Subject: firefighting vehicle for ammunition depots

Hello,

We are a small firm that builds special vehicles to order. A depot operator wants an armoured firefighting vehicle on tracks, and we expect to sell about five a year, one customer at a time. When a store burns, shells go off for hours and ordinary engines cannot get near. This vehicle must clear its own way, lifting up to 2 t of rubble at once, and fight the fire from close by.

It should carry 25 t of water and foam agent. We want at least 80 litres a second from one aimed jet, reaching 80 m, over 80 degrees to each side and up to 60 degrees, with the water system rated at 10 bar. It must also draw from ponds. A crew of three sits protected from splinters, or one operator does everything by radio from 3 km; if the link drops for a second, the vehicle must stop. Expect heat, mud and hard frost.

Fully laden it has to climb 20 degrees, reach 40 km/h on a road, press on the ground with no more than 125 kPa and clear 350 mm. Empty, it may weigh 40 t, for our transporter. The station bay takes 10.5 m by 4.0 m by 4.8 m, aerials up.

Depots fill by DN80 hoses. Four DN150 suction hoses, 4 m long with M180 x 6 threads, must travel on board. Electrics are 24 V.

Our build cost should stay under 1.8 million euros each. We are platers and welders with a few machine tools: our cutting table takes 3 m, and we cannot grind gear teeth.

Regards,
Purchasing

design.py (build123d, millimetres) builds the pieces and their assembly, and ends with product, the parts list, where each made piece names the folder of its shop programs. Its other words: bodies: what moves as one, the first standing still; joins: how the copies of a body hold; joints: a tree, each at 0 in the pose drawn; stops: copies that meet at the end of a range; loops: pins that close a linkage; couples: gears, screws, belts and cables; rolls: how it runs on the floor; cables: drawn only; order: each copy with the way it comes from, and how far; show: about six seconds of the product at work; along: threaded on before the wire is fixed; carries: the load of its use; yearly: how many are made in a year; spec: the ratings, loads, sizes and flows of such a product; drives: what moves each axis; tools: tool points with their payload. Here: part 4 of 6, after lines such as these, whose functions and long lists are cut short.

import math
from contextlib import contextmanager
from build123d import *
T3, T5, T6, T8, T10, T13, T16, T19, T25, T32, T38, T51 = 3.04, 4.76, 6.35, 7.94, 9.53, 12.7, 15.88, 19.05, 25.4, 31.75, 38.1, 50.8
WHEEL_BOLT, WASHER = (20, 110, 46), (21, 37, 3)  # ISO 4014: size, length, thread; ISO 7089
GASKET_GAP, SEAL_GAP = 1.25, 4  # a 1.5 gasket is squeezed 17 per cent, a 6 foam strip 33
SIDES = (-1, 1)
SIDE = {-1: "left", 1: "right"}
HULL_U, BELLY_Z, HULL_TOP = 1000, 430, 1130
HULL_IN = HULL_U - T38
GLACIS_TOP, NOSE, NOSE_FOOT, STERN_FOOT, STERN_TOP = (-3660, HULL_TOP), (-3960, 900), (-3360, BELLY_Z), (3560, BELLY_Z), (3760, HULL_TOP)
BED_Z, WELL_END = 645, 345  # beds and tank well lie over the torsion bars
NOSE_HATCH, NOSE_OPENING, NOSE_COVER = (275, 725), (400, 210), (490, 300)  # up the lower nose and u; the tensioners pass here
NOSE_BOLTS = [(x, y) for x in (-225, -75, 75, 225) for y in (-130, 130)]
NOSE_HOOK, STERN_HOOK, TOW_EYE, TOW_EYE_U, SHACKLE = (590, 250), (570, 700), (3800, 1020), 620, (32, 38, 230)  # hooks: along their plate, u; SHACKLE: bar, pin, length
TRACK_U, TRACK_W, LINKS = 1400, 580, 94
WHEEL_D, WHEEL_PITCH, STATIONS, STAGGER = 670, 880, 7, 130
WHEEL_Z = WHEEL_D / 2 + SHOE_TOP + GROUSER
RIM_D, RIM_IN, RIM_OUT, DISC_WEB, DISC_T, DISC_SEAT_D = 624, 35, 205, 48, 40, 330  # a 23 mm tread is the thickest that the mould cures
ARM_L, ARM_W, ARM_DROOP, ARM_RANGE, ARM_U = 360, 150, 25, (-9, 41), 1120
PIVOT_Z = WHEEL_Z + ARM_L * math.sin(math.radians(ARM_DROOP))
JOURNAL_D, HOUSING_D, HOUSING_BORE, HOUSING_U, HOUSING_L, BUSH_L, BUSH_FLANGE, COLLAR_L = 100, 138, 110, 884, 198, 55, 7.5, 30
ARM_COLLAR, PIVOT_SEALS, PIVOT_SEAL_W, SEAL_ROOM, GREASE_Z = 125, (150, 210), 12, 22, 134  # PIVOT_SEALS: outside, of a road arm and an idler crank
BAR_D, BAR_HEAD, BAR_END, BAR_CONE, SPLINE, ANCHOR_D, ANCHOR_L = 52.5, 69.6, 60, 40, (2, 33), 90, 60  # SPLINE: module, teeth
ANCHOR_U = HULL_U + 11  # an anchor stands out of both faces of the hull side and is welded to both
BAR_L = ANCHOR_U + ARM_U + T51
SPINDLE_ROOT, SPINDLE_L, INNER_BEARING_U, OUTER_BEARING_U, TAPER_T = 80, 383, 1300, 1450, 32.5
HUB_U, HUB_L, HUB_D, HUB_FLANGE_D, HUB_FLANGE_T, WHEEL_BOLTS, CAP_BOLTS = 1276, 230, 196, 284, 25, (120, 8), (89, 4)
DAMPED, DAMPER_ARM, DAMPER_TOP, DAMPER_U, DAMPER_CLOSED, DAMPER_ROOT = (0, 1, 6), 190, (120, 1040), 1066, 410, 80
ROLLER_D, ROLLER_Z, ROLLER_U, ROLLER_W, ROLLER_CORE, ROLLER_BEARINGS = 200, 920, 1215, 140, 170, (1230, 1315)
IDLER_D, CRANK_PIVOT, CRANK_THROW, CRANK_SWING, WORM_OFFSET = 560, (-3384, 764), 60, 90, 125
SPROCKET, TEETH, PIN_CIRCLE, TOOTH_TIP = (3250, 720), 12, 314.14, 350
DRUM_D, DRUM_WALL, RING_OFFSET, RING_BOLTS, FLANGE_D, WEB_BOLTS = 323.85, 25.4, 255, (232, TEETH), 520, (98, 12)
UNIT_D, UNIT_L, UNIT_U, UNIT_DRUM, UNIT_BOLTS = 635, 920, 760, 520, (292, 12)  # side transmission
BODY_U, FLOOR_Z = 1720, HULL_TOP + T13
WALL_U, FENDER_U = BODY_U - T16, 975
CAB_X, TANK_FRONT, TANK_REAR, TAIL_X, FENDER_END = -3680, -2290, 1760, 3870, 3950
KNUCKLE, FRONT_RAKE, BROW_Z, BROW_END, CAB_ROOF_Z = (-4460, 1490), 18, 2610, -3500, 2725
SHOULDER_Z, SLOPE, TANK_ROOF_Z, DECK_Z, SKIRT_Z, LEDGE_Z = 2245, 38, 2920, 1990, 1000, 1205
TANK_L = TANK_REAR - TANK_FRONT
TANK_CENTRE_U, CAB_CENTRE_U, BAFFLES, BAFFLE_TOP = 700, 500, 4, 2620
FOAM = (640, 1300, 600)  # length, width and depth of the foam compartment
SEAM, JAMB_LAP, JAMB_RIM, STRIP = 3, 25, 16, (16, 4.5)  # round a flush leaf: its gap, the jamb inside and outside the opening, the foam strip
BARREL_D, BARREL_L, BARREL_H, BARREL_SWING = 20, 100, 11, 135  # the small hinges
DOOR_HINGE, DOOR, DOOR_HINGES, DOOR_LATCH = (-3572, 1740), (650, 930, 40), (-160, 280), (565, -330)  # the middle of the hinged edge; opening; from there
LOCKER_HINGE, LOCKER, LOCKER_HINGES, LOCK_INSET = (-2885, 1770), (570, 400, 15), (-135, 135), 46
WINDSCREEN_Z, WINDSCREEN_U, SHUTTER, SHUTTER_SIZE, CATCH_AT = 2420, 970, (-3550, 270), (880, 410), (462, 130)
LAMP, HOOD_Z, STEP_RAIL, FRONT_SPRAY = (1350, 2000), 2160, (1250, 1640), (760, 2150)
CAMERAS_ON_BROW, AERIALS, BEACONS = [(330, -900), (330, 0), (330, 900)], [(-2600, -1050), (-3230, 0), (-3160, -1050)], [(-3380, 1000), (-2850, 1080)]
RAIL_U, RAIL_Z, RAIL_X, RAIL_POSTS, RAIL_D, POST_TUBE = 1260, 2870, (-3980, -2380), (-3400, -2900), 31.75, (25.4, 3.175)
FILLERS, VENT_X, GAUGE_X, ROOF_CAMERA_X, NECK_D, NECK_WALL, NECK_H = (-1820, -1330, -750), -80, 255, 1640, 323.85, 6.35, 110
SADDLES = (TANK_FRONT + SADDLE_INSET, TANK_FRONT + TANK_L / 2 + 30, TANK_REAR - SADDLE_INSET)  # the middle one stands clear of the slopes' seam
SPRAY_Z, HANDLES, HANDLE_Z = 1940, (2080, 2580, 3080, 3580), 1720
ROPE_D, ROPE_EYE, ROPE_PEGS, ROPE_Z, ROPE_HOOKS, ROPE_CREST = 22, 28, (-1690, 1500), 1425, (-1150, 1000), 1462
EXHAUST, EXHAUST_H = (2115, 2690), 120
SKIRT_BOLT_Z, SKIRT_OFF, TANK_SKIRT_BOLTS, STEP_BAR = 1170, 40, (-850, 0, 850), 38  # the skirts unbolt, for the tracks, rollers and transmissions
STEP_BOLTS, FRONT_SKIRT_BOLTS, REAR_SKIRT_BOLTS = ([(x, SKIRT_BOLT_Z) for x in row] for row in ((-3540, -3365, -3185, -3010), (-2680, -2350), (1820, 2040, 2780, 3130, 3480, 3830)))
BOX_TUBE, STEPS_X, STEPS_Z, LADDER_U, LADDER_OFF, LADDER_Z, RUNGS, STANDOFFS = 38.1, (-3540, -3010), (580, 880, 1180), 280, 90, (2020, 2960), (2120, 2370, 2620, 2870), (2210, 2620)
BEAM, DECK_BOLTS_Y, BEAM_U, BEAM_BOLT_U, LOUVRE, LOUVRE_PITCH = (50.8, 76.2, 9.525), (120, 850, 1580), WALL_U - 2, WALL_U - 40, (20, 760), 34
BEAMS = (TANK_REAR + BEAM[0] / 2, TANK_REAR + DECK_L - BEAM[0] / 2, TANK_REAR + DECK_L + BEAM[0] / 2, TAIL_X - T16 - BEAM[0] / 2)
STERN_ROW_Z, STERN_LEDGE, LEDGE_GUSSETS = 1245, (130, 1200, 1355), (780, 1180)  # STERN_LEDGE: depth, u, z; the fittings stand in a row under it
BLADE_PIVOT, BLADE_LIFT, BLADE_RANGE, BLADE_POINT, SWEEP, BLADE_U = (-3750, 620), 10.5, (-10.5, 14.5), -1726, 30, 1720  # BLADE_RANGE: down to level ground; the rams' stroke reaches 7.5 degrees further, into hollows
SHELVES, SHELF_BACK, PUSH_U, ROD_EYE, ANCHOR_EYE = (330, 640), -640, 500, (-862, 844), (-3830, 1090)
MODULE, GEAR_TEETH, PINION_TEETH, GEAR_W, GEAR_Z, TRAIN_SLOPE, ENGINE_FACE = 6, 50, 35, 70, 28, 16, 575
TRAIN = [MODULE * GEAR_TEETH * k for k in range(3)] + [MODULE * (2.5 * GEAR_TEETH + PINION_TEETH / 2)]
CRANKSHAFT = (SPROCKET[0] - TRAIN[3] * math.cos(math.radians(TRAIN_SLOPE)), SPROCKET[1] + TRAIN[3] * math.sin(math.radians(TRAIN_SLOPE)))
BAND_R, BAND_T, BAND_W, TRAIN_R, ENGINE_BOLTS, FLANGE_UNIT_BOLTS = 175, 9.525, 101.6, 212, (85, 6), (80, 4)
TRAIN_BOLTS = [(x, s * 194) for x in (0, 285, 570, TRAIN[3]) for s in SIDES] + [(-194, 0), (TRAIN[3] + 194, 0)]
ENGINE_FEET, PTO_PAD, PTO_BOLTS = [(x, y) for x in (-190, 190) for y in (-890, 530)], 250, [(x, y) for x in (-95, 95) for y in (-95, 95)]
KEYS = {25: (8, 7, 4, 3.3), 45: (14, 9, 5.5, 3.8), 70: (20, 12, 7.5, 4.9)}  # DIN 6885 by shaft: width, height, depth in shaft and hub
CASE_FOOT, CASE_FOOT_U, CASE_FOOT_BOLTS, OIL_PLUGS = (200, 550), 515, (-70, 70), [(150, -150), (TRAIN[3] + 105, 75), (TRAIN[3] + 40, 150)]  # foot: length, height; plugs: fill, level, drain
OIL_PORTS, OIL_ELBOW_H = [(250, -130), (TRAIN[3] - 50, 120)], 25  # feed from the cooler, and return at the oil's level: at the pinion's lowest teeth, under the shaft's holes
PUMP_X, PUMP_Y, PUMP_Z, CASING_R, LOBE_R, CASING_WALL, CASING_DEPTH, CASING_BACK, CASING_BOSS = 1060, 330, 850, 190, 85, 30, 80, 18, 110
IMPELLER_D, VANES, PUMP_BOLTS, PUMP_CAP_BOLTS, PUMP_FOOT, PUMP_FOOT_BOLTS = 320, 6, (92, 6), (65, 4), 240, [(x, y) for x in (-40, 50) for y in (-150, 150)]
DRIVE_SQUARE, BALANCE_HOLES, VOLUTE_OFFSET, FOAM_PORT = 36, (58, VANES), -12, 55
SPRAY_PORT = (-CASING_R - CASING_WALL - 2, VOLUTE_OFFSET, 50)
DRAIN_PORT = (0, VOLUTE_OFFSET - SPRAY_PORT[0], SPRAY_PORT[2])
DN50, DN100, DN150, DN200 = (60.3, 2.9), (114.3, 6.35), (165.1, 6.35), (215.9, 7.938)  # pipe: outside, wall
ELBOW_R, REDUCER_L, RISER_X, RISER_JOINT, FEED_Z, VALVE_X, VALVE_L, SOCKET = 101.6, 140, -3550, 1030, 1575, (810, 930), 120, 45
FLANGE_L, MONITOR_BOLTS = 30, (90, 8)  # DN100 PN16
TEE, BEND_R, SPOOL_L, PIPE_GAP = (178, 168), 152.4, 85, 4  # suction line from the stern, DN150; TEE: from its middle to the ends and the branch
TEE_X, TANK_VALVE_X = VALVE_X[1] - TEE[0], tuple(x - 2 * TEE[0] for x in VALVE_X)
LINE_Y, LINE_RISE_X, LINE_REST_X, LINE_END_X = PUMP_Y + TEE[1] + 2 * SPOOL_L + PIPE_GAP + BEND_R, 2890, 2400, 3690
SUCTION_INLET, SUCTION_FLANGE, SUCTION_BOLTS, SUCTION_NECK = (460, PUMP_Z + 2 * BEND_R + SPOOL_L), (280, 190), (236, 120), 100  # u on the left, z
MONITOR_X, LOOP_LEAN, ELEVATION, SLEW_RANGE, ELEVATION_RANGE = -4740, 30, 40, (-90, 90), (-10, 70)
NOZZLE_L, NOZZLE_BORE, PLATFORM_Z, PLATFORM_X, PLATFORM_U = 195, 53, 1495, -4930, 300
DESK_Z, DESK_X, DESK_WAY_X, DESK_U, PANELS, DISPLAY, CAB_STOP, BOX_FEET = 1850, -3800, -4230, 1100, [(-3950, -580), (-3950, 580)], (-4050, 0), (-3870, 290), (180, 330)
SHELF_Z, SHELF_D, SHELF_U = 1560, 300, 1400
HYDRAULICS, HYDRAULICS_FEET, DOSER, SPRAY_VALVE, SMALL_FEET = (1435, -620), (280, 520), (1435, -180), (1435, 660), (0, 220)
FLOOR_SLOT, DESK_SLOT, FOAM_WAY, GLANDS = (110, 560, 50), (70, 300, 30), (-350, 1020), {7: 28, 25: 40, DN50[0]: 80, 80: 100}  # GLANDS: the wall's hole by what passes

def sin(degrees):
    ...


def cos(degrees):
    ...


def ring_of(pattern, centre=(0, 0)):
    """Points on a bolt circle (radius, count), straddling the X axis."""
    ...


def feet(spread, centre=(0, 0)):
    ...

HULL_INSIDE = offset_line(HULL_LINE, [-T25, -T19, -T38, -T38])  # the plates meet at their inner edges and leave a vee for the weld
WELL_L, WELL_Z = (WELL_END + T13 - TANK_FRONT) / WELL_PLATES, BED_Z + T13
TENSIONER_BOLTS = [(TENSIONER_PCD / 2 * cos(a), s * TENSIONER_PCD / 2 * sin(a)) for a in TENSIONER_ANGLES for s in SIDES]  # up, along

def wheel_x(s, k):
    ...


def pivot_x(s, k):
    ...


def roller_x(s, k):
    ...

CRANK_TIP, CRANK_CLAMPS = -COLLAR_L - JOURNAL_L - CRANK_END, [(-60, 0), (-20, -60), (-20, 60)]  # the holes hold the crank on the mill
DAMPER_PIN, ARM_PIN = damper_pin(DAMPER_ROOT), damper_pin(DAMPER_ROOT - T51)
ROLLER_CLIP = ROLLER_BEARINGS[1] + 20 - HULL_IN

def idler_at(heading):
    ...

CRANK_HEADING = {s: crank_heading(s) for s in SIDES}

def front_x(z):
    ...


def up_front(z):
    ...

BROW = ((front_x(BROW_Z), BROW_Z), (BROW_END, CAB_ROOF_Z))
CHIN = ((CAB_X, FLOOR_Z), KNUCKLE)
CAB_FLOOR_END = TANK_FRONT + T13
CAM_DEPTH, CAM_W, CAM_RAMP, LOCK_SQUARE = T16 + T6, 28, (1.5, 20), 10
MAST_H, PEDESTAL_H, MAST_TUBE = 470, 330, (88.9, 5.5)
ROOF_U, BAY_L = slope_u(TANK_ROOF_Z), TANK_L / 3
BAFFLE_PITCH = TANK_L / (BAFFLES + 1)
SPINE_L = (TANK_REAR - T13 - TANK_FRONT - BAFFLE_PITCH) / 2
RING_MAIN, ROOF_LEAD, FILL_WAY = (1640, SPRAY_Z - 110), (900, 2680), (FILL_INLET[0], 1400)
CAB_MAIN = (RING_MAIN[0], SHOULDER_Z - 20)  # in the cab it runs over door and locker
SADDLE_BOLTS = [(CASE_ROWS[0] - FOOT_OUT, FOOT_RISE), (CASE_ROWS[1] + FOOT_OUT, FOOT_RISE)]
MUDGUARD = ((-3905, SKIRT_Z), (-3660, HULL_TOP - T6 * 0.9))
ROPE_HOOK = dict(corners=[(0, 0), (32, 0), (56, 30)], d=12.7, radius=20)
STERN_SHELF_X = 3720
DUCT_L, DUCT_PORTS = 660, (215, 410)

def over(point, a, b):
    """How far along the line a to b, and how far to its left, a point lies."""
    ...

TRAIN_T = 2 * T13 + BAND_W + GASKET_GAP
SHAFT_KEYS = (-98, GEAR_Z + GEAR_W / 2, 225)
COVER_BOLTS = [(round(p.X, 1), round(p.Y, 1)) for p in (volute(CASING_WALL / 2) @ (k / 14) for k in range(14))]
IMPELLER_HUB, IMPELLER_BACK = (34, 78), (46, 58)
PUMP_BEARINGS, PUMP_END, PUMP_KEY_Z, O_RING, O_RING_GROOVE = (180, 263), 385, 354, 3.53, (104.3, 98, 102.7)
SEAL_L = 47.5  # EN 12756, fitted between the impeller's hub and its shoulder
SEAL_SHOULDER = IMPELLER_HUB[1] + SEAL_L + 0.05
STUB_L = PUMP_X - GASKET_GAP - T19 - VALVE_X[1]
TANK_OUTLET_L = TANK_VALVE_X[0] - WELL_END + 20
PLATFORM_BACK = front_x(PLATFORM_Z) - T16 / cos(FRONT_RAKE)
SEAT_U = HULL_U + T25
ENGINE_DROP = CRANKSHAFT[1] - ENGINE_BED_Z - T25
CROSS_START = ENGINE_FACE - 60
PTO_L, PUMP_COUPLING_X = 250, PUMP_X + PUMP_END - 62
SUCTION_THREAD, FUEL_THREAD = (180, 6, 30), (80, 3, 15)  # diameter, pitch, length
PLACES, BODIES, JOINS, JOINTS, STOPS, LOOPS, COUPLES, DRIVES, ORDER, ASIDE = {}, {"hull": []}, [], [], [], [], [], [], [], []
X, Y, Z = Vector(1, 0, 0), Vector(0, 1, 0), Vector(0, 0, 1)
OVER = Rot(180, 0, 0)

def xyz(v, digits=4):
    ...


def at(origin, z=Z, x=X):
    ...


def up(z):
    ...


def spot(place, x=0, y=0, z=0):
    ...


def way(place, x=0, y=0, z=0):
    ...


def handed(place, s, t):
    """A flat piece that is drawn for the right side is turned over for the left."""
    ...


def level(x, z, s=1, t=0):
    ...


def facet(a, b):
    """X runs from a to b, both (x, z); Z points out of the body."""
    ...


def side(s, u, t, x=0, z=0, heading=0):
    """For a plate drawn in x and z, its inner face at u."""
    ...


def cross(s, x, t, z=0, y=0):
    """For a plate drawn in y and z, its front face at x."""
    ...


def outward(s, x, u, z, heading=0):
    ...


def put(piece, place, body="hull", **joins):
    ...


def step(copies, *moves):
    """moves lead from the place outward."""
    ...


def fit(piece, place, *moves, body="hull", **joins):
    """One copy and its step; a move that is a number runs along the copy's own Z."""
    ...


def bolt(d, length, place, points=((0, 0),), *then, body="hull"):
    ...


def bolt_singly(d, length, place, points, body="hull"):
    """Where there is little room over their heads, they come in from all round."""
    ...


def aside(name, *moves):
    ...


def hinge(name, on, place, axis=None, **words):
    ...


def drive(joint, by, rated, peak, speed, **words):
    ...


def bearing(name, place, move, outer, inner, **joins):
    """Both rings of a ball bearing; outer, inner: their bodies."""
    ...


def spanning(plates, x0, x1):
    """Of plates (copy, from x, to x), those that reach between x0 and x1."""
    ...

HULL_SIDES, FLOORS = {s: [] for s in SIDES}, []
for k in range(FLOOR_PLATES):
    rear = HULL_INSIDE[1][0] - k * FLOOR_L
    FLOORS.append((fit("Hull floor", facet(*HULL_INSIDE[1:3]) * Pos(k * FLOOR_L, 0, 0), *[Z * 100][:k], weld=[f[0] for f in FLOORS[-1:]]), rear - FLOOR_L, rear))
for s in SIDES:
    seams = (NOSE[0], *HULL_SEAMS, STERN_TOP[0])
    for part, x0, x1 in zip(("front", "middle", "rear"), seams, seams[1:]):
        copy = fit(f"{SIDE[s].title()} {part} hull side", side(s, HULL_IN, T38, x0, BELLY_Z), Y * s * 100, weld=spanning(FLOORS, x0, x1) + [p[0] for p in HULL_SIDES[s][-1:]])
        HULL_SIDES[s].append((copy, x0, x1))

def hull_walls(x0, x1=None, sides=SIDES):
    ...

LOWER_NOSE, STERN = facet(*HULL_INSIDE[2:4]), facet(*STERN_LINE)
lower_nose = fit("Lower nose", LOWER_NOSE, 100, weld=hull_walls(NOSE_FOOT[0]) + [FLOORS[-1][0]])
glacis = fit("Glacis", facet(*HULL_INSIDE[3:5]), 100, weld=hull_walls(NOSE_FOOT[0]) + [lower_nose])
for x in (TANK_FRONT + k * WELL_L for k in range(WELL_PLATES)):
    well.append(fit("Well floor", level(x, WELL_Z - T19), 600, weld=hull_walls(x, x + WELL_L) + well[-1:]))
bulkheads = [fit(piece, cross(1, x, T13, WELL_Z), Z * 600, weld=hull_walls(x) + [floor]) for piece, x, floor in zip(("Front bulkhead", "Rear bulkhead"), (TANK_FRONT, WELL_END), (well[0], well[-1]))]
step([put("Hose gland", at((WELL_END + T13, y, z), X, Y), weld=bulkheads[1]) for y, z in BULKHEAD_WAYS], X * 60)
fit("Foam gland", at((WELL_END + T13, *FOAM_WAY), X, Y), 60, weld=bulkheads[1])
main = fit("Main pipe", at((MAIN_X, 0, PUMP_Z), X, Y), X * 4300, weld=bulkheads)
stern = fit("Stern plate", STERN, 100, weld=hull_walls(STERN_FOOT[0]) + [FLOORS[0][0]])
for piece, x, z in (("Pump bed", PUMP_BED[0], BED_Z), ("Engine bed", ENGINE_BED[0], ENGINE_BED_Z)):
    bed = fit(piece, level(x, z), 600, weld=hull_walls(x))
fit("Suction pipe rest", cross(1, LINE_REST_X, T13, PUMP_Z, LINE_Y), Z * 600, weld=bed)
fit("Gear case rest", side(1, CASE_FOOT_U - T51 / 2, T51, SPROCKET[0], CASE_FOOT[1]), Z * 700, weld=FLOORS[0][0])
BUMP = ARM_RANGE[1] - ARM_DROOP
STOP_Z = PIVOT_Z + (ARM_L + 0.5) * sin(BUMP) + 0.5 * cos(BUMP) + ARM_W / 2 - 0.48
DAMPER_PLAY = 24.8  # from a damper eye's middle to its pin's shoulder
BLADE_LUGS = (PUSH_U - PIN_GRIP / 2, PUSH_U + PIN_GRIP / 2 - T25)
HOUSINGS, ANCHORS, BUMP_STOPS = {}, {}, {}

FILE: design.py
for s in SIDES:
    wall = lambda x, s=s: hull_walls(x, sides=[s])
    pivots = [(pivot_x(s, k), PIVOT_Z) for k in range(STATIONS)] + [CRANK_PIVOT]
    HOUSINGS[s] = [put("Arm housing" if z == PIVOT_Z else "Crank housing", outward(s, x, HOUSING_U, z, 90), weld=wall(x)) for x, z in pivots]
    ANCHORS[-s] = [put("Torsion anchor", outward(s, pivot_x(-s, k), ANCHOR_U - ANCHOR_L, PIVOT_Z, -ARM_DROOP), weld=wall(pivot_x(-s, k))) for k in range(STATIONS)]
    BUMP_STOPS[s] = [put("Bump stop", cross(s, x + ARM_L * cos(BUMP) - T51 / 2, T51, STOP_Z, s * HULL_U), weld=wall(x + ARM_L)) for x, _ in pivots[:-1]]
    studs = [put("Roller spindle", outward(s, roller_x(s, k), HULL_IN, ROLLER_Z), weld=wall(roller_x(s, k))) for k in range(STATIONS - 1)]
    studs += [put("Damper pin", outward(s, pivots[k][0] + DAMPER_TOP[0], DAMPER_U - DAMPER_PLAY - DAMPER_ROOT, DAMPER_TOP[1]), weld=wall(pivots[k][0] + DAMPER_TOP[0])) for k in DAMPED]
    step(HOUSINGS[s] + ANCHORS[-s] + BUMP_STOPS[s] + studs + [put("Transmission seat", outward(s, SPROCKET[0], HULL_U, SPROCKET[1]), weld=wall(SPROCKET[0]))], Y * s * 450)
    for piece, t, eye, (a, b), host in (("Pivot lug", T38, BLADE_PIVOT, (NOSE_FOOT, NOSE), lower_nose), ("Anchor lug", T25, ANCHOR_EYE, (NOSE, GLACIS_TOP), glacis)):
        heading = math.degrees(math.atan2(b[0] - a[0], a[1] - b[1]))
        step([put(piece, side(s, u, t, *eye, heading), weld=host) for u in (BLADE_LUGS[1] - T51 - 2 - t, BLADE_LUGS[1])], Vector(cos(heading), 0, sin(heading)) * 200)
    for place, host, (length, u, t) in ((LOWER_NOSE, lower_nose, (*NOSE_HOOK, T38)), (STERN, stern, (*STERN_HOOK, T25))):
        fit("Tow hook", place * Pos(length, s * u + T51 / 2, t) * Rot(90, 0, 0) * (Pos() if host == lower_nose else up(T51) * Rot(0, 180, 0)), way(place, z=200), weld=host)
    fit("Tow eye", at((TOW_EYE[0], s * TOW_EYE_U - T38 / 2, TOW_EYE[1]), Y, way(STERN, z=1)), X * 200, weld=stern)

outlet = fit("Tank outlet", at((TANK_VALVE_X[0] - TANK_OUTLET_L, PUMP_Y, PUMP_Z), X, Y), 150, Z * 500, weld=bulkheads[1])
reducer = fit("Pipe reducer", at((RISER_X + ELBOW_R, 0, PUMP_Z), X, Y), Z * 500, weld=main)
elbow = fit("Pipe elbow", at((RISER_X + ELBOW_R, 0, PUMP_Z), -X, Z), Z * 500, weld=reducer)
nipple = fit("Riser nipple", Pos(RISER_X, 0, PUMP_Z + ELBOW_R), 300, weld=elbow)
coupling = fit("Pipe coupling", Pos(RISER_X, 0, RISER_JOINT), 300, clamp=nipple)

# ---- body weldment: cab, tank and engine bay

FRONT, BROW_PLATE = facet(KNUCKLE, BROW[0]), facet(*BROW)
ROOF_TOP, TANK_TOP, BEAM_Z = CAB_ROOF_Z + T16, TANK_ROOF_Z + T13, DECK_Z - T13 - BEAM[1] / 2


def sloping(s, x):
    """On the shoulder's outer face: X up the slope, Y out of it."""
    rising, normal = Vector(0, -s * sin(SLOPE), cos(SLOPE)), Vector(0, s * cos(SLOPE), sin(SLOPE))
    return at(Vector(x, s * WALL_U, SHOULDER_Z) + normal * T16, X * -s, rising)


def shoulder(s, x):
    """For a plate drawn along x and up the slope."""
    return at(spot(sloping(s, x), y=-T16 * (s < 0)), way(sloping(s, x), y=-s))


def on_front(y, z):
    return FRONT * Pos(up_front(z), y, T16)


def front_face(z):
    return front_x(z) - T16 / cos(FRONT_RAKE)


def on_tail(y, z):
    return at((TAIL_X, y, z), X, Y)


def between(a, b):
    return at(a, Vector(b) - Vector(a), Y if a[1] == b[1] else X)


TANK_SKIRTS = (TANK_FRONT + TANK_L / 4, TANK_REAR - TANK_L / 4)
SKIRT_BOSSES = [middle + x for middle in TANK_SKIRTS for x in TANK_SKIRT_BOLTS]
FOAM_OUTLET = Pos(FILLERS[0], FOAM_WAY[0], TANK_ROOF_Z - FOAM[2]) * OVER
WINDOWS, CAB_SIDES, TANK_SIDES, TANK_SLOPES, TANK_FENDERS, CAB_FENDERS, REAR_FENDERS = [], {}, {}, {}, {}, {}, {}
DOOR_JAMBS, LOCKER_JAMBS, SIDE_WINDOWS = {}, {}, {}
LOCKER_ROOMS = {s: outward(-s, LOCKER_HINGE[0] + LOCKER[0] / 2, -WALL_U, LOCKER_HINGE[1]) for s in SIDES}

with aside("body", Z * 900):
    cab_floor = fit("Cab floor", level(CAB_X, HULL_TOP))
    for s in SIDES:
        CAB_FENDERS[s] = last = fit("Cab fender", level(CAB_X, HULL_TOP, s, T13), Z * 100, weld=cab_floor)
        TANK_FENDERS[s] = []
        for x in (CAB_FLOOR_END, (CAB_FLOOR_END + TANK_REAR) / 2):
            TANK_FENDERS[s].append((last := fit("Tank fender", level(x, HULL_TOP, s, T13), Z * 100, weld=last), x, x + (TANK_REAR - CAB_FLOOR_END) / 2))
        REAR_FENDERS[s] = fit(f"{SIDE[s].title()} rear fender", level(TANK_REAR, HULL_TOP), 100, weld=last)
    pump_room = fit("Pump room roof", level(WELL_END, HULL_TOP), 100, weld=[TANK_FENDERS[s][1][0] for s in SIDES])
    stern_shelf = fit("Stern shelf", level(STERN_SHELF_X, HULL_TOP), 100, weld=REAR_FENDERS.values())
    front_wall = fit("Tank wall centre", cross(1, TANK_FRONT, T13, FLOOR_Z), Z * 100, weld=cab_floor)
    rear_wall = fit("Tank wall centre", cross(1, TANK_REAR - T13, T13, FLOOR_Z), Z * 100, weld=pump_room)
    spine = [fit("Long baffle", side(-1, -T5 / 2, T5, TANK_REAR - T13 - SPINE_L, FLOOR_Z), Z * 100, weld=[rear_wall, pump_room])]
    spine.append(fit("Long baffle", side(-1, -T5 / 2, T5, TANK_REAR - T13 - 2 * SPINE_L, FLOOR_Z), Z * 100, weld=spine[0]))
    front_plates, chins, tails, wings, cab_slopes = [], [], [], {}, []
    for s in SIDES:
        wings[s] = [fit("Tank front wing", cross(s, TANK_FRONT, T13, FLOOR_Z), Z * 100, weld=[front_wall, CAB_FENDERS[s]]),
                    fit("Tank rear wing", cross(s, TANK_REAR - T13, T13, FLOOR_Z), Z * 100, weld=[rear_wall, TANK_FENDERS[s][1][0]])]
        for host, x, e, passing in ((wings[s][0], TANK_FRONT, -1, {"Hose gland": CAB_MAIN, "Cable gland": ROOF_LEAD}), (wings[s][1], TANK_REAR, 1, {"Hose gland": RING_MAIN, "Fill gland": FILL_WAY})):
            step([put(piece, at((x, s * u, z), X * e, Y), weld=host) for piece, (u, z) in passing.items()], X * e * 60)
        TANK_SIDES[s] = []
        for bay, piece in enumerate(("Tank end side", "Tank middle side", "Tank end side")):
            x = TANK_FRONT + bay * BAY_L
            place = side(s, WALL_U, T16, x, HULL_TOP) * (Pos(BAY_L, 0, T16) * Rot(0, 180, 0) if bay == 2 else Pos())
            TANK_SIDES[s].append((fit(piece, place, Y * s * 100, weld=spanning(TANK_FENDERS[s], x, x + BAY_L) + [p[0] for p in TANK_SIDES[s][-1:]] + wings[s][bay // 2:][:bay != 1]), x, x + BAY_L))
        baffles = [TANK_FRONT + k * BAFFLE_PITCH for k in range(1, BAFFLES + 1)]
        step(plates := [put("Cross baffle", cross(s, x, T5, FLOOR_Z), weld=spanning(TANK_SIDES[s], x, x + T5) + spanning(TANK_FENDERS[s], x, x + T5) + [spine[x < TANK_REAR - T13 - SPINE_L]]) for x in baffles], Z * 1600)
        step([put("Baffle grommet", at((x + T5, s * RING_MAIN[0], RING_MAIN[1]), X, Y), press=host) for x, host in zip(baffles, plates)], X * 20, Y * -s * 400, Z * 1000)
        TANK_SLOPES[s] = []
        for x, wing_plate in zip((TANK_FRONT, TANK_FRONT + TANK_L / 2), wings[s]):
            TANK_SLOPES[s].append((fit("Tank slope", shoulder(s, x), way(sloping(s, x), y=100), weld=[wing_plate] + spanning(TANK_SIDES[s], x, x + TANK_L / 2) + [p[0] for p in TANK_SLOPES[s]]), x, x + TANK_L / 2))
        chins.append(fit("Chin plate", handed(facet(*CHIN), s, T16), way(facet(*CHIN), z=100), weld=[cab_floor, CAB_FENDERS[s]] + chins))
        with aside(f"{SIDE[s]} cab side", Y * s * 400):
            CAB_SIDES[s] = fit("Cab side", side(s, WALL_U, T16, CAB_X, HULL_TOP), weld=[CAB_FENDERS[s], chins[-1], TANK_SIDES[s][0][0]])
            DOOR_JAMBS[s] = fit("Door jamb", outward(-s, DOOR_HINGE[0] + DOOR[0] / 2, -WALL_U, DOOR_HINGE[1]), 100, weld=CAB_SIDES[s])
            LOCKER_JAMBS[s] = fit("Locker jamb", LOCKER_ROOMS[s], 100, weld=CAB_SIDES[s])
        bay_wall = fit(f"{SIDE[s].title()} bay side", side(s, WALL_U, T16, TANK_REAR, HULL_TOP), Y * s * 100, weld=[REAR_FENDERS[s], TANK_SIDES[s][2][0]])
        tails.append(fit("Tail plate" if s > 0 else "Inlet tail plate", cross(s, TAIL_X - T16, T16, FLOOR_Z), X * 200, weld=[REAR_FENDERS[s], stern_shelf, bay_wall] + tails))
        step([put("Grab handle", outward(s, x, BODY_U, HANDLE_Z) * Rot(90, 0, 0), weld=bay_wall) for x in HANDLES], Y * s * 100)
        step([put("Rope peg", outward(s, x, BODY_U, ROPE_Z), weld=spanning(TANK_SIDES[s], x - 2, x + 2)) for x in ROPE_PEGS], Y * s * 100)
        step([put("Rope hook", cross(s, x, 0, ROPE_CREST - (ROPE_D + ROPE_HOOK["d"]) / 2, s * BODY_U), weld=spanning(TANK_SIDES[s], x - 2, x + 2)) for x in ROPE_HOOKS], Y * s * 100)
        step([put("Case foot", sloping(s, x) * Pos(*foot, -T16 / 2), weld=spanning(TANK_SLOPES[s], x - 5, x + 5)) for x in SADDLES for foot in SADDLE_BOLTS], way(sloping(s, 0), y=100))
        step([put("Skirt boss", outward(s, x, BODY_U, SKIRT_BOLT_Z), weld=spanning(TANK_SIDES[s], x - 2, x + 2)) for x in SKIRT_BOSSES], Y * s * 100)
        step([put("Beam seat", at((x, s * WALL_U, BEAM_Z - BEAM[1] / 2 - T13), Z, X * s), weld=bay_wall) for x in BEAMS], Z * 300)
        fit("Flap bracket", cross(1, FENDER_END - T13, T13, HULL_TOP, s * TRACK_U), Z * -100, weld=REAR_FENDERS[s])
        if s < 0:
            duct = fit("Exhaust duct", Pos(EXHAUST[0], DUCT_L / 2 - WALL_U, FLOOR_Z), 900, weld=[REAR_FENDERS[s], bay_wall])
            fit("Exhaust duct end", side(s, WALL_U - DUCT_L - T5, T5, EXHAUST[0], FLOOR_Z), Z * 900, weld=[duct, REAR_FENDERS[s]])
    ledge = fit("Stern ledge", level(TAIL_X, STERN_LEDGE[2]), X * 200, weld=tails)
    step([put("Ledge gusset", side(s, u, T10, TAIL_X, STERN_LEDGE[2]), weld=[ledge, tail]) for s, tail in zip(SIDES, tails) for u in LEDGE_GUSSETS], X * 200)
    stiles = []
    for y in (-LADDER_U, LADDER_U):
        standoffs = [put("Ladder standoff", side(-1, -y - T19 / 2, T19, TANK_REAR, z), weld=rear_wall) for z in STANDOFFS]
        step(standoffs, X * 100)
        stiles.append(fit("Ladder stile", Pos(TANK_REAR + LADDER_OFF + BOX_TUBE / 2, y, LADDER_Z[0]), X * 100, weld=standoffs))
    step([put("Ladder rung", at((TANK_REAR + LADDER_OFF + BOX_TUBE / 2, BOX_TUBE / 2 - LADDER_U, z), Y), weld=stiles) for z in RUNGS], X * 100)

    shelf = fit("Equipment shelf", level(TANK_FRONT, SHELF_Z), X * -60, Z * 1400, weld=[front_wall] + [wings[s][0] for s in SIDES])
    for y in (-1320, -440, 440, 1320):
        fit("Shelf bracket", side(-1, -y - T10 / 2, T10, TANK_FRONT, SHELF_Z) * up(T10) * Rot(0, 180, 0), X * -400, Z * 1400, weld=[shelf, front_wall if abs(y) < TANK_CENTRE_U else wings[y // abs(y)][0]])
    riser = fit("Riser pipe", Pos(RISER_X, 0, RISER_JOINT + 2), 1300, weld=cab_floor)
    bend = fit("Pipe elbow", at((RISER_X, 0, FEED_Z - ELBOW_R), Z, -X), 900, weld=riser)
    front_plates.append(fit("Front centre plate", FRONT, 100, weld=chins))
    feed = fit("Feed pipe", at((MONITOR_X + ELBOW_R, 0, FEED_Z), X, Y), -1100, weld=[bend, front_plates[0]])
    for s, chin in zip(SIDES, chins):
        front_plates.append(outer := fit("Front outer plate", handed(FRONT, s, T16), way(FRONT, z=100), weld=[front_plates[0], chin, CAB_SIDES[s]]))
        hood = fit("Lamp hood", at((front_face(HOOD_Z), s * LAMP[0], HOOD_Z), Z, -X), X * -100, weld=outer)
        step([put("Hood gusset", at((front_face(HOOD_Z), s * LAMP[0] + y - T10 / 2, HOOD_Z), Y, -X), weld=[hood, outer]) for y in (-100, 100)], X * -500)
        fit("Front step", at((front_face(STEP_RAIL[1]), s * STEP_RAIL[0], STEP_RAIL[1]), Z, -X), X * -100, weld=outer)
    brackets = [put("Desk bracket", side(s, DESK_U - 200, T10, front_x(DESK_Z), DESK_Z), weld=plate_copy) for s, plate_copy in zip(SIDES, front_plates[1:])]
    step(brackets, X * 500, Z * 1200)
    desk = fit("Console desk", level(DESK_X, DESK_Z), X * 500, Z * 1200, weld=brackets + front_plates)
    for s, outer in zip(SIDES, front_plates[1:]):
        cab_slopes.append(fit("Cab slope", shoulder(s, TANK_FRONT), way(sloping(s, 0), y=100), weld=[CAB_SIDES[s], outer, TANK_SLOPES[s][0][0]]))
        WINDOWS.append((on_front(s * WINDSCREEN_U, WINDSCREEN_Z) * Rot(0, 0, 90), outer))
        place = at(spot(sloping(s, SHUTTER[0]), x=SHUTTER[1]), way(sloping(s, 0), y=1))
        SIDE_WINDOWS[s] = (place, cab_slopes[-1], fit("Side window frame", place, 100, weld=cab_slopes[-1]))
    WINDOWS.append((on_front(0, WINDSCREEN_Z) * Rot(0, 0, 90), front_plates[0]))
    brow = fit("Brow plate", BROW_PLATE, 100, weld=front_plates + cab_slopes)
    roof = fit("Cab roof", level(BROW_END, CAB_ROOF_Z), 200, weld=[brow, front_wall] + [wings[s][0] for s in SIDES] + cab_slopes)
    for place, host in WINDOWS:
        fit("Window frame", place, 100, weld=host)
    for s in SIDES:
        rail_posts = [put("Rail post", Pos(x, s * RAIL_U, CAB_ROOF_Z), weld=roof) for x in RAIL_POSTS]
        step(rail_posts, Z * 100)
        fit("Roof rail", at((RAIL_X[0], s * RAIL_U, RAIL_Z), -Y), Z * 100, weld=rail_posts + [roof, brow])
    for piece, xy, height in zip(("Aerial mast", "Aerial pedestal"), AERIALS, (MAST_H, PEDESTAL_H)):
        mast = fit(piece, Pos(*xy, ROOF_TOP), 100, weld=roof)
        fit("Mast cap", Pos(*xy, ROOF_TOP + height), 100, weld=mast)

    platform = fit("Monitor platform", level(PLATFORM_BACK, PLATFORM_Z), X * -600, weld=front_plates[0])
    step([put("Platform gusset", side(s, PLATFORM_U - 40, T13, PLATFORM_BACK, PLATFORM_Z), weld=[platform, front_plates[0]]) for s in SIDES], X * -600)
    fit("Pipe saddle", cross(1, MONITOR_X + ELBOW_R + 40, T25, FEED_Z), X * -400, weld=[platform, feed])
    bend = fit("Pipe elbow", at((MONITOR_X + ELBOW_R, 0, FEED_Z), -X, Z), 300, weld=feed)
    MONITOR_FACE = Pos(MONITOR_X, 0, FEED_Z + ELBOW_R + FLANGE_L)
    fit("Riser flange", MONITOR_FACE * OVER, -100, weld=bend)

    tank_roofs = []
    for bay, piece in enumerate(("Tank front roof", "Tank middle roof", "Tank rear roof")):
        x = TANK_FRONT + bay * BAY_L
        seams = [copy for s in SIDES for copy in spanning(TANK_SLOPES[s], x, x + BAY_L) + wings[s][bay // 2:][:bay != 1]] + [front_wall, rear_wall][bay // 2:][:bay != 1] + tank_roofs[-1:]
        with aside(piece.lower(), Z * 700):
            tank_roofs.append(fit(piece, level(x, TANK_ROOF_Z), weld=seams))
            if bay == 0:
                trough = fit("Foam trough", at((FILLERS[0], 0, TANK_ROOF_Z), Z, Y), -100, weld=tank_roofs[0])
                step([put("Foam trough end", cross(1, FILLERS[0] + e * FOAM[0] / 2 - T3 * (e < 0), T3, TANK_ROOF_Z), weld=[trough, tank_roofs[0]]) for e in SIDES], Z * -700)
                fit("Foam gland", FOAM_OUTLET, 60, weld=trough)
    step([put("Filler neck", at((x, 0, TANK_TOP), Z, Y), weld=tank_roofs[int((x - TANK_FRONT) / BAY_L)]) for x in FILLERS], Z * 100)
    fit("Tank vent", Pos(VENT_X, 0, TANK_TOP), 60, weld=tank_roofs[1])

JOINS += [[riser, coupling, "clamp"], [cab_floor, bulkheads[0], "weld"], [cab_floor, glacis, "weld"], [pump_room, bulkheads[1], "weld"], [stern_shelf, stern, "weld"]]
for s in SIDES:
    for copy, x0, x1 in [(CAB_FENDERS[s], CAB_X, CAB_FLOOR_END), *TANK_FENDERS[s], (REAR_FENDERS[s], TANK_REAR, FENDER_END)]:
        JOINS += [[copy, wall, "weld"] for wall in spanning(HULL_SIDES[s], x0, x1)]

# ---- suspension, wheels, rollers and idlers; from here on, all goes into the welded and painted body

HULL_OPENING, BAY_OPENING, BAY_LIFT = 975, 2010, Z * 1600  # gaps before and behind the pump bed; the engine bay is open above the second
BY_NOSE = [way(LOWER_NOSE, x=NOSE_HATCH[0] - over(CRANK_PIVOT, *HULL_INSIDE[2:4])[0]), way(LOWER_NOSE, z=480)]


def bushes(s, piece, housing, x, z, *moves):
    fit(piece, outward(s, x, HOUSING_U + HOUSING_L, z), 90, press=housing)
    fit(piece, outward(s, x, HOUSING_U, z) * OVER, *moves, press=housing)


def keeper(place, *then, piece="Keeper disc", body="hull"):
    fit(piece, place, 30, *then, body=body)
    bolt(20, 35, place * up(T8), [(0, 0)], *then, body=body)


def wheel(s, name, arm, x, z, disc_piece):
    """Hub, bearings and the pair of discs on a spindle; returns the outer disc or tyre."""
    axle = outward(s, x, 0, z)
    hinge(name, arm, axle * up(TRACK_U), Y)
    with aside(name + " hub", Y * s * 240):
        hub = fit("Wheel hub", axle * up(HUB_U), body=name)
        for place in (axle * up(INNER_BEARING_U + TAPER_T) * OVER, axle * up(OUTER_BEARING_U)):
            step([put("Wheel bearing cup", place, name, press=hub), put("Wheel bearing cone", place, arm)], way(place, z=80))
        fit("Hub seal", axle * up(HUB_U + 2), -40, body=name, press=hub)
    fit("Hub nut", axle * up(OUTER_BEARING_U + TAPER_T), 60, body=arm)
    fit("Hub cap", axle * up(HUB_U + HUB_L), 60, body=name)
    bolt(8, 25, axle * up(HUB_U + HUB_L + 12), ring_of(CAP_BOLTS), body=name)
    for place, travel in ((axle * up(TRACK_U) * OVER, 360), (axle * up(TRACK_U), 145)):
        if disc_piece == "Idler wheel disc":
            tread = fit(disc_piece, place, Y * s * travel, body=name)
            continue
        with aside(f"{name} disc {len(BODIES[name])}", Y * s * travel):
            tread = fit("Road wheel tyre", place, 170, body=name, glue=fit(disc_piece, place, body=name))
    for piece, u in (("Wheel washer", TRACK_U + DISC_T), ("Wheel bolt", TRACK_U + DISC_T + WASHER[2])):
        step([put(piece, axle * Pos(*point, u), name) for point in ring_of(WHEEL_BOLTS)], Y * s * 200)
    return tread


def strut(name, fixed, moving, pieces, a, b, s, u, moves=()):
    """A damper or cylinder from the pin a on the hull to the pin b on the moving body."""
    heading = math.degrees(math.atan2(b[1] - a[1], b[0] - a[0]))
    top, foot = outward(-s, a[0], -u, a[1], heading), outward(-s, b[0], -u, b[1], heading)
    hinge(name, fixed, top, Y)
    JOINTS.append({"name": name + " rod", "type": "slide", "on": name, "moves": name + " rod", "at": xyz(top.position), "axis": xyz(way(top, x=1), 7)})
    LOOPS.append({"between": [name + " rod", moving], "at": xyz(foot.position), "axis": [0, 1, 0]})
    pair = [put(pieces[0], top, name), put(pieces[1], foot, name + " rod")]
    step(pair, *moves)
    return pair


for s in SIDES:
    for k in range(STATIONS):
        bushes(s, "Arm bush", HOUSINGS[s][k], pivot_x(s, k), PIVOT_Z, 100, X * (BAY_OPENING - pivot_x(s, k)), BAY_LIFT)
    bushes(s, "Crank bush", HOUSINGS[s][-1], *CRANK_PIVOT, 180, *BY_NOSE)
    seal_u = HOUSING_U + HOUSING_L + SEAL_ROOM - PIVOT_SEAL_W - 0.5
    step([put("Arm seal", outward(s, pivot_x(s, k), seal_u, PIVOT_Z), press=HOUSINGS[s][k]) for k in range(STATIONS)], Y * s * 40)
    fit("Crank seal", outward(s, CRANK_PIVOT[0], seal_u, CRANK_PIVOT[1]), 40, press=HOUSINGS[s][-1])
    step([put("Grease nipple", Pos(pivot_x(s, k), s * (HOUSING_U + GREASE_Z), PIVOT_Z + HOUSING_D / 2)) for k in range(STATIONS)], Z * 30, Y * s * 400)
BARS = {s: [put("Torsion bar", outward(s, pivot_x(s, k), -ANCHOR_U, PIVOT_Z, -ARM_DROOP)) for k in range(STATIONS)] for s in SIDES}
for s in SIDES:
    step(BARS[s], Y * s * (BAR_L + 200))
    for k in range(STATIONS):
        keeper(outward(-s, pivot_x(s, k), ANCHOR_U, PIVOT_Z))
for s in SIDES:
    for k in range(STATIONS):
        arm, x = f"{SIDE[s]} arm {k + 1}", pivot_x(s, k)
        pivot = outward(s, x, ARM_U, PIVOT_Z, -ARM_DROOP)
        hinge(arm, "hull", pivot, -Y, range=list(ARM_RANGE), flexes=BARS[s][k])
        with aside(arm, Y * s * 310):
            lever = fit("Road arm", pivot, body=arm)
            fit("Pivot tube", pivot, -60, body=arm, weld=lever)
            fit("Wheel spindle", pivot * Pos(ARM_L, 0, 0), 100, body=arm, press=lever, weld=lever)
            if k in DAMPED:
                pin = pivot * Pos(DAMPER_ARM, 0, 0) * OVER
                fit("Arm pin", pin, 100, body=arm, weld=lever)
                strut(f"{SIDE[s]} damper {k + 1}", "hull", arm, ("Damper body", "Damper rod"), (x + DAMPER_TOP[0], DAMPER_TOP[1]), (pin.position.X, pin.position.Z), s, DAMPER_U, [Y * -s * 100])
                fit("Circlip 40", pin * up(ARM_PIN["grooves"][0][1] + 0.1), 30, body=arm)
        if k in DAMPED:
            fit("Circlip 40", outward(s, x + DAMPER_TOP[0], DAMPER_U - DAMPER_PLAY - DAMPER_ROOT + DAMPER_PIN["grooves"][0][1] + 0.1, DAMPER_TOP[1]), 30)
        STOPS.append({"joint": arm, "at": ARM_RANGE[1], "between": [lever, BUMP_STOPS[s][k]]})
        keeper(pivot * up(T51))

TREADS, ROLLERS = {s: {} for s in SIDES}, []
for s in SIDES:
    for k in range(STATIONS):
        name = f"{SIDE[s]} wheel {k + 1}"
        TREADS[s][name] = wheel(s, name, f"{SIDE[s]} arm {k + 1}", wheel_x(s, k), WHEEL_Z, "Road wheel disc")
    for k in range(STATIONS - 1):
        axle = outward(s, roller_x(s, k), 0, ROLLER_Z)
        ROLLERS.append(name := hinge(f"{SIDE[s]} roller {k + 1}", "hull", axle * up(ROLLER_U), Y))
        with aside(name, Y * s * 200):
            roller = fit("Return roller", axle * up(ROLLER_U), body=name)
            fit("Roller tyre", axle * up(ROLLER_U), 160, body=name, glue=roller)
            for u, move in zip(ROLLER_BEARINGS, (-60, 60)):
                bearing("6210", axle * up(u), move, name, "hull", press=roller)
        fit("Circlip 50", axle * up(HULL_IN + ROLLER_CLIP + 0.05), 40)

    crank, heading = f"{SIDE[s]} idler crank", CRANK_HEADING[s]
    pivot, inside = outward(s, CRANK_PIVOT[0], ARM_U, CRANK_PIVOT[1], heading), outward(-s, CRANK_PIVOT[0], -HULL_IN, CRANK_PIVOT[1], 90 * s)
    with aside(crank, Y * s * 450):
        lever = fit("Idler crank", pivot, body=crank)
        fit("Idler spindle", pivot * Pos(CRANK_THROW, 0, 0), 100, body=crank, press=lever, weld=lever)
        fit("Crank shaft", pivot, -60, body=crank, weld=lever)
    tensioner = [put("Tensioner case", inside), put("Tensioner wheel", outward(-s, CRANK_PIVOT[0], -HULL_IN, CRANK_PIVOT[1], heading), crank)]
    step(tensioner, Y * -s * 165, *BY_NOSE)
    bolt(20, 50, inside * up(20), TENSIONER_BOLTS, Y * -s * 150, *BY_NOSE)
    keeper(pivot * up(CRANK_TIP) * OVER, *BY_NOSE, piece="Crank keeper", body=crank)
    hatch = LOWER_NOSE * Pos(NOSE_HATCH[0], s * NOSE_HATCH[1], T38)
    fit("Nose cover", hatch, 60)
    bolt(12, 40, hatch * up(T25), NOSE_BOLTS)
    hinge(crank, "hull", pivot, -Y, range=[round(-90 - heading + w * CRANK_SWING / 2, 2) for w in SIDES], holds_by=tensioner)
    TREADS[s][f"{SIDE[s]} idler"] = wheel(s, f"{SIDE[s]} idler", crank, *idler_at(heading), "Idler wheel disc")

# ---- valves and pump; they slide in from the engine bay

PUMP = at((PUMP_X, PUMP_Y, PUMP_Z), X, -Y)
COVER_Z = -GASKET_GAP - T19
SPRAY_NIPPLE, FOAM_NIPPLE = PUMP * at(SPRAY_PORT, -X, Y), Pos(VALVE_X[1] + FOAM_PORT, PUMP_Y, PUMP_Z + DN200[0] / 2)
for name, ends, y, host in (("Suction valve", TANK_VALVE_X, PUMP_Y, outlet), ("Delivery valve", VALVE_X, 0, main)):
    place = at((sum(ends) / 2, y, PUMP_Z), X, Z)
    valve = [put(name + " body", place, clamp=host), put(name + " disc", place, name.lower())]
    step(valve, X * (BAY_OPENING - ends[0]), BAY_LIFT)
    drive(hinge(name.lower(), "hull", place, Z, range=[0, 90]), valve, 100, 150, 6, brake=True)  # 15 s a stroke, against water hammer

hinge("pump", "hull", PUMP)
with aside("pump", X * 50, Z * 30, X * (BAY_OPENING - TANK_VALVE_X[1]), BAY_LIFT):
    housing = fit("Pump bearing housing", PUMP)
    pedestal = fit("Pump pedestal", PUMP * up(PUMP_FOOT), Z * -100, weld=housing)
    fit("Pump foot", Pos(PUMP_X + PUMP_FOOT + 20, PUMP_Y, WELL_Z), -100, weld=pedestal)
    fit("Mechanical seal", PUMP * up(SEAL_SHOULDER - SEAL_L), -60, press=housing)
    bearing("6310", PUMP * up(PUMP_BEARINGS[0]), 150, "hull", "pump")
    fit("Pump shaft", PUMP, 300, body="pump")
    bearing("6310", PUMP * up(PUMP_BEARINGS[1]), 150, "hull", "pump")
    fit("Pump bearing cap", PUMP * up(PUMP_BEARINGS[1] + 27), 100)
    bolt(8, 25, PUMP * up(PUMP_BEARINGS[1] + 27 + T10), ring_of(PUMP_CAP_BOLTS))
    fit("Key 14x9", PUMP * at((22.5 - KEYS[45][2], 0, PUMP_KEY_Z), X, Z), 40, body="pump")
    fit("O ring", PUMP * up(sum(O_RING_GROOVE[1:]) / 2), -90)
    fit("Pump casing", PUMP, -150)
    fit("Spray nipple", SPRAY_NIPPLE, 40)
    fit("Drain plug", PUMP * at(DRAIN_PORT, Y), 30)
    bolt_singly(12, 35, PUMP * up(CASING_BOSS + 18), ring_of(PUMP_BOLTS))
    fit("Impeller", PUMP, -100, body="pump")
    fit("Impeller washer", PUMP * up(IMPELLER_HUB[0]) * OVER, 60, body="pump")
    bolt(12, 30, PUMP * up(IMPELLER_HUB[0] - T8) * OVER, body="pump")  # locked; the square, not the thread, takes the torque
    fit("Pump gasket", PUMP * up(-GASKET_GAP / 2 - 0.75), -30)
    with aside("pump cover", X * -100):
        cover = fit("Pump cover", PUMP * up(COVER_Z))
        step(stubs := [put(f"{name} stub", PUMP * Pos(x, 0, COVER_Z - STUB_L), weld=cover) for name, x in (("Suction", 0), ("Delivery", PUMP_Y))], X * -50)
        JOINS.append([stubs[1], valve[0], "clamp"])
        tee = fit("Suction tee", Pos(TEE_X, PUMP_Y, PUMP_Z), X * -50, weld=stubs[0], clamp="Suction valve body-1")
        branch = fit("Suction spool", at((TEE_X, PUMP_Y + TEE[1], PUMP_Z), Y), 50, weld=tee)
        fit("Foam nipple", FOAM_NIPPLE, 30, weld=stubs[0])
    for x, y in COVER_BOLTS:
        bolt(12, 40, PUMP * up(COVER_Z) * OVER, [(x, -y)])
bolt(12, 25, Pos(PUMP_X + PUMP_FOOT + 20, PUMP_Y, WELL_Z + T13), PUMP_FOOT_BOLTS, X * 700, BAY_LIFT)
fit("Pump drive shaft", at((PUMP_COUPLING_X, PUMP_Y, PUMP_Z), X, -Y), BAY_OPENING - PUMP_COUPLING_X, BAY_LIFT, body="pump")


def stand(piece, xy, z, spread, *moves, small=False, then=()):
    """A unit that is bolted down by its foot plate; then: the bolts' way out."""
    d, length, t = (8, 16, 6) if small else (12, 25, 12)
    fit(piece, Pos(*xy, z), *moves)
    bolt(d, length, Pos(*xy, z + t), feet(spread), *then)


for piece, xy, spread in (("Hydraulic unit", HYDRAULICS, HYDRAULICS_FEET), ("Foam doser", DOSER, SMALL_FEET), ("Spray valve", SPRAY_VALVE, SMALL_FEET)):
    stand(piece, xy, WELL_Z, spread, 10, X * 700, BAY_LIFT, then=(X * 700, BAY_LIFT))


def welded_run(*lengths):
    """Pipes and elbows (piece, place), butt-welded end to end; returns the first and the last."""
    run = []
    for piece, place in lengths:
        run.append(fit(piece, place, *[60] * bool(run), weld=run[-1:]))
    return run[0], run[-1]


# the suction line: with the tank's valve shut and the hoses on the stern inlet, the primer lifts open water to the pump
LINE_JOINT_X = (TEE_X + LINE_RISE_X) / 2

sleeve = fit("Suction coupling", at((TEE_X, LINE_Y - BEND_R - SPOOL_L - PIPE_GAP / 2, PUMP_Z), Y, Z), 240, X * (BAY_OPENING - TEE_X), BAY_LIFT, clamp=branch)
with aside("front suction line", Y * 50, Z * 100, X * (BAY_OPENING - TEE_X), BAY_LIFT):
    first, last = welded_run(("Suction spool", at((TEE_X, LINE_Y - BEND_R - SPOOL_L, PUMP_Z), Y)), ("Suction elbow", at((TEE_X, LINE_Y - BEND_R, PUMP_Z), Y, X)), ("Suction pipe", at((TEE_X + BEND_R, LINE_Y, PUMP_Z), X, Y)))
JOINS.append([first, sleeve, "clamp"])
line_sleeve = fit("Suction coupling", at((LINE_JOINT_X, LINE_Y, PUMP_Z), X, Z), 150, BAY_LIFT, clamp=last)

# ---- power pack, transmissions, sprockets and tracks

ENGINE = Pos(CRANKSHAFT[0], 0, CRANKSHAFT[1])
GEARS = outward(1, CRANKSHAFT[0], ENGINE_FACE, CRANKSHAFT[1], -TRAIN_SLOPE)
TAKE_OFF, CROSS = at((CRANKSHAFT[0] - PTO_PAD, PUMP_Y, PUMP_Z), -X, -Y), GEARS * Pos(TRAIN[3], 0, 0)
FOOT = Pos(SPROCKET[0], CASE_FOOT_U, CASE_FOOT[1])
SHAFTS = ("crankshaft", "first idler gear", "second idler gear", "cross shaft")
for name, x in zip(SHAFTS, TRAIN):
    hinge(name, "hull", GEARS * Pos(x, 0, GEAR_Z))
with aside("power pack", X * 75, Z * 720, X * 130, Z * 900):
    engine = [put("Diesel engine", ENGINE), put("Engine flywheel", GEARS, "crankshaft")]
    step(engine)
    take_off = [put("Power take off", TAKE_OFF), put("Take off shaft", TAKE_OFF, "pump")]
    step(take_off, X * -100)
    bolt(12, 30, TAKE_OFF * up(12), PTO_BOLTS)
    with aside("gear case", Y * 150):
        back = fit("Gear case back", GEARS)
        band = fit("Gear case band", GEARS * up(T13 + BAND_W / 2), 120, weld=back)
        fit("Gear case band", CROSS * up(T13 + BAND_W / 2) * Rot(0, 0, 180), 120, weld=[back, band])
        step([put("Idler axle", GEARS * Pos(x, 0, 0), weld=back) for x in TRAIN[1:3]], Y * 150)
        fit("Gear case foot", FOOT, Y * -100, weld=back)
    bolt(12, 30, GEARS * up(T13), ring_of(ENGINE_BOLTS))
    train = [fit("Engine gear", GEARS * up(GEAR_Z), 150, body="crankshaft", press=engine[1])]
    for k in (1, 2):
        place = GEARS * Pos(TRAIN[k], 0, GEAR_Z)
        with aside(SHAFTS[k], Y * 150):
            train.append(fit("Idler gear", place * Rot(0, 0, 180 / GEAR_TEETH * (k % 2)), body=SHAFTS[k]))
            for z, move in ((0, -40), (GEAR_W - 27, 40)):
                bearing("NJ310", place * up(z), move, SHAFTS[k], "hull", press=train[-1])  # the inner rings' ribs face outward
        fit("Axle spacer", place * up(GEAR_W), 60)
    with aside("pinion", Y * 300):
        shaft = fit("Pinion shaft", CROSS, body="cross shaft")
        fit("Key 20x12", CROSS * at((35 - KEYS[70][2], 0, SHAFT_KEYS[1]), X, Z), 30, body="cross shaft")
        train.append(fit("Output pinion", CROSS * up(GEAR_Z), 250, body="cross shaft", press=shaft))
    fit("Gear case gasket", GEARS * up(T13 + BAND_W + GASKET_GAP / 2 - 0.75), 180)
    with aside("gear case cover", Y * 180):
        cover = fit("Gear case cover", GEARS * up(TRAIN_T - T13))
        step([put("Axle cap", GEARS * Pos(x, 0, TRAIN_T), weld=cover) for x in TRAIN[1:3]] + [put("Oil plug", GEARS * Pos(x, y, TRAIN_T)) for x, y in OIL_PLUGS], Y * 30)
        step([put(piece, GEARS * Pos(x, y, TRAIN_T)) for piece, (x, y) in zip(("Oil nipple", "Oil elbow"), OIL_PORTS)], Y * 30)
    bolt(12, 130, GEARS * up(TRAIN_T), TRAIN_BOLTS)
    for place in (CROSS * OVER, CROSS * up(TRAIN_T)):
        step([put("Flange bearing housing", place), put("Flange bearing insert", place, "cross shaft", press=shaft)], way(place, z=150))
        bolt(12, 25, place * up(12), ring_of(FLANGE_UNIT_BOLTS))
    step([put("Key 20x12", CROSS * at((35 - KEYS[70][2], 0, z), X, Z), "cross shaft") for z in SHAFT_KEYS[::2]], way(CROSS, x=40))
    fit("Cross shaft", CROSS * up(CROSS_START - ENGINE_FACE) * OVER, 100, body="cross shaft")
bolt(20, 50, ENGINE * up(30 - ENGINE_DROP), ENGINE_FEET)
bolt(20, 40, FOOT * up(T16), [(x, 0) for x in CASE_FOOT_BOLTS])
COUPLES += [{"follows": SHAFTS[k + 1], "drive": SHAFTS[k], "ratio": -GEAR_TEETH / teeth, "between": [train[k + 1], train[k]]} for k, teeth in enumerate((GEAR_TEETH, GEAR_TEETH, PINION_TEETH))]
drive("crankshaft", engine, 2950, 3340, 12000)  # 618 kW at 2000 rpm
drive("pump", take_off, 600, 800, 16200)  # 170 kW at 2700 rpm; the engine drives it through this clutch

SPROCKET_RINGS = {}
for s in SIDES:
    axle = outward(s, SPROCKET[0], 0, SPROCKET[1])
    name = hinge(f"{SIDE[s]} sprocket", "hull", axle * up(TRACK_U), Y)
    parts = [put("Side transmission", axle), put("Transmission output", axle, name), put("Transmission input", outward(s, SPROCKET[0], 0, SPROCKET[1], -TRAIN_SLOPE), "cross shaft")]
    step(parts, Y * s * 400)
    bolt(20, 50, axle * up(SEAT_U + 30), ring_of(UNIT_BOLTS))
    drive(name, parts[:2], 43000, 48000, 3120, brake=True)  # the engine drives it through this unit's clutches, from 44.576 to 5.454 to 1
    with aside(name, Y * s * 600):
        drum = fit("Sprocket drum", axle * up(TRACK_U - RING_OFFSET), body=name)
        fit("Sprocket web", axle * up(TRACK_U - T25 / 2), 300, body=name, weld=drum)
        for place in (axle * up(TRACK_U) * OVER, axle * up(TRACK_U)):
            fit("Sprocket flange", place * up(RING_OFFSET - T25), 60, body=name, weld=drum)
            SPROCKET_RINGS.setdefault(name, []).append(fit("Sprocket ring", place * up(RING_OFFSET), 60, body=name))
            bolt(20, 55, place * up(RING_OFFSET + T32), ring_of(RING_BOLTS), body=name)
    bolt(24, 60, axle * up(TRACK_U + T25 / 2), ring_of(WEB_BOLTS), body=name)

    # the track is parted at one pair of connectors, drawn round the wheels and closed
    chain = put(f"{SIDE[s].title()} track", Pos(0, s * TRACK_U, 0))
    ORDER.append({"put": [chain], "in_place": "opened"})
    COUPLES += [{"follows": follower, "drive": name, "between": [tread, SPROCKET_RINGS[name][1]], "belt": chain} for follower, tread in TREADS[s].items()]

    wall = at((0, s * BODY_U, 0), Y * s)
    on_wall = lambda points, s=s: [(x, -s * z) for x, z in points]
    with aside(f"{SIDE[s]} front skirt", Y * s * 750):
        fit("Front mudguard", handed(facet(*MUDGUARD), s, T6), Y * -s * 100, weld=fit("Front skirt", side(s, BODY_U, T6, TANK_FRONT, SKIRT_Z)))
    fit("Rear skirt", side(s, BODY_U, T6, TAIL_X, SKIRT_Z), Y * s * 60)
    bolt(12, 20, wall * up(T6), on_wall(FRONT_SKIRT_BOLTS + REAR_SKIRT_BOLTS))
    step([put("Tank skirt", at((x, s * BODY_U, SKIRT_Z), Z, Y * s)) for x in TANK_SKIRTS], Y * s * 100)
    bolt(12, 20, wall * up(SKIRT_OFF + T5), on_wall([(x, SKIRT_BOLT_Z) for x in SKIRT_BOSSES]))
    fit("Cab steps", side(s, BODY_U + T6, T25, STEPS_X[0], STEPS_Z[0]), Y * s * 60)
    bolt(12, 45, wall * up(T6 + T25), on_wall(STEP_BOLTS))

# ---- what opens by hand


def small_hinges(name, place, stations, fixed, leaf):
    """place: on the seam, X toward the leaf and Z out of the face."""
    for y in stations:
        step(pair := [put("Barrel hinge base", place * Pos(0, y, 0), weld=fixed), put("Barrel hinge wing", place * Pos(0, y, 0), name, weld=leaf)], way(place, z=60))
    STOPS.append({"joint": name, "at": BARREL_SWING, "between": [pair[1], fixed]})


def swings(name, place, latch, held, shut):
    """place: under one of its hinges; held: the pair that keeps it shut."""
    hinge(name, "hull", place * up(BARREL_H), way(place, y=-1), range=[0, BARREL_SWING], after={latch: 90}, holds_by=held)
    STOPS.append({"joint": name, "at": 0, "between": shut})


def locked_leaf(name, pieces, place, t, opening, stations, wall, jamb, *then):
    """A flush door or flap with a quarter-turn lock, whose cam turns behind the jamb. pieces: leaf, seal, the lock's barrel and its handle; then: the cam's way out."""
    lock, seam, spindle = name + " lock", place * Pos(SEAM / 2, 0, 0), place * Pos(opening[0] - LOCK_INSET, 0, 0)
    with aside(name, way(place, z=100)):
        leaf = fit(pieces[0], place * up(-t), body=name)
        small_hinges(name, seam, stations, wall, leaf)
        seal = fit(pieces[1], place * Pos(opening[0] / 2, 0, -t - STRIP[1]), -30, body=name, glue=leaf)
        step([put(pieces[2], spindle, name), put(pieces[3], spindle, lock)], way(place, z=60))
    cam = fit("Lock cam", spindle * up(-CAM_DEPTH - T5), -10, *then, body=lock)
    fit("Cam washer", spindle * up(-CAM_DEPTH - T5) * OVER, 10, *then, body=lock)
    bolt(6, 12, spindle * up(-CAM_DEPTH - T5 - 1.6) * OVER, [(0, 0)], *then, body=lock)
    swings(name, seam * Pos(0, stations[0], 0), lock, [cam, jamb], [seal, jamb])
    hinge(lock, name, spindle, holds_by=[cam, jamb])


def unscrews(name, on, place, pitch, length, **words):
    """A cap or screw that is turned out by hand; returns the angle at which it is free."""
    free = 360 * math.ceil(length / pitch + 0.5)
    JOINTS.append({"name": name, "type": "screw", "on": on, "moves": name, "at": xyz(place.position), "axis": xyz(way(place, z=1), 7), "pitch": pitch, "range": [0, free], "comes_out": True, **words})
    return free


# ---- engine bay

with aside("rear suction line", X * 50, Z * 1400):
    u, z = SUCTION_INLET
    first, last = welded_run(("Suction pipe", at((LINE_JOINT_X + PIPE_GAP / 2, LINE_Y, PUMP_Z), X, Y)), ("Suction elbow", at((LINE_RISE_X - BEND_R, LINE_Y, PUMP_Z), X, Z)),
                             ("Suction spool", Pos(LINE_RISE_X, LINE_Y, PUMP_Z + BEND_R)), ("Suction elbow", at((LINE_RISE_X, LINE_Y, z - BEND_R), Z, -Y)),
                             ("Suction cross pipe", at((LINE_RISE_X, LINE_Y - BEND_R, z), -Y)), ("Suction elbow", at((LINE_RISE_X, BEND_R - u, z), -Y, X)), ("Suction tail pipe", at((LINE_RISE_X + BEND_R, -u, z), X, Y)))
JOINS.append([first, line_sleeve, "clamp"])
sleeve = fit("Suction coupling", at((LINE_END_X, -u, z), X, Z), 50, Z * 900, clamp=last)
INLET = on_tail(-u, z)
fit("Suction inlet", INLET, 320, clamp=sleeve)
bolt(12, 30, INLET * up(14), feet(SUCTION_BOLTS))
fit("Suction cap", INLET * up(SUCTION_NECK), 80, body="suction cap")
unscrews("suction cap", "hull", INLET * up(SUCTION_NECK), *SUCTION_THREAD[1:])
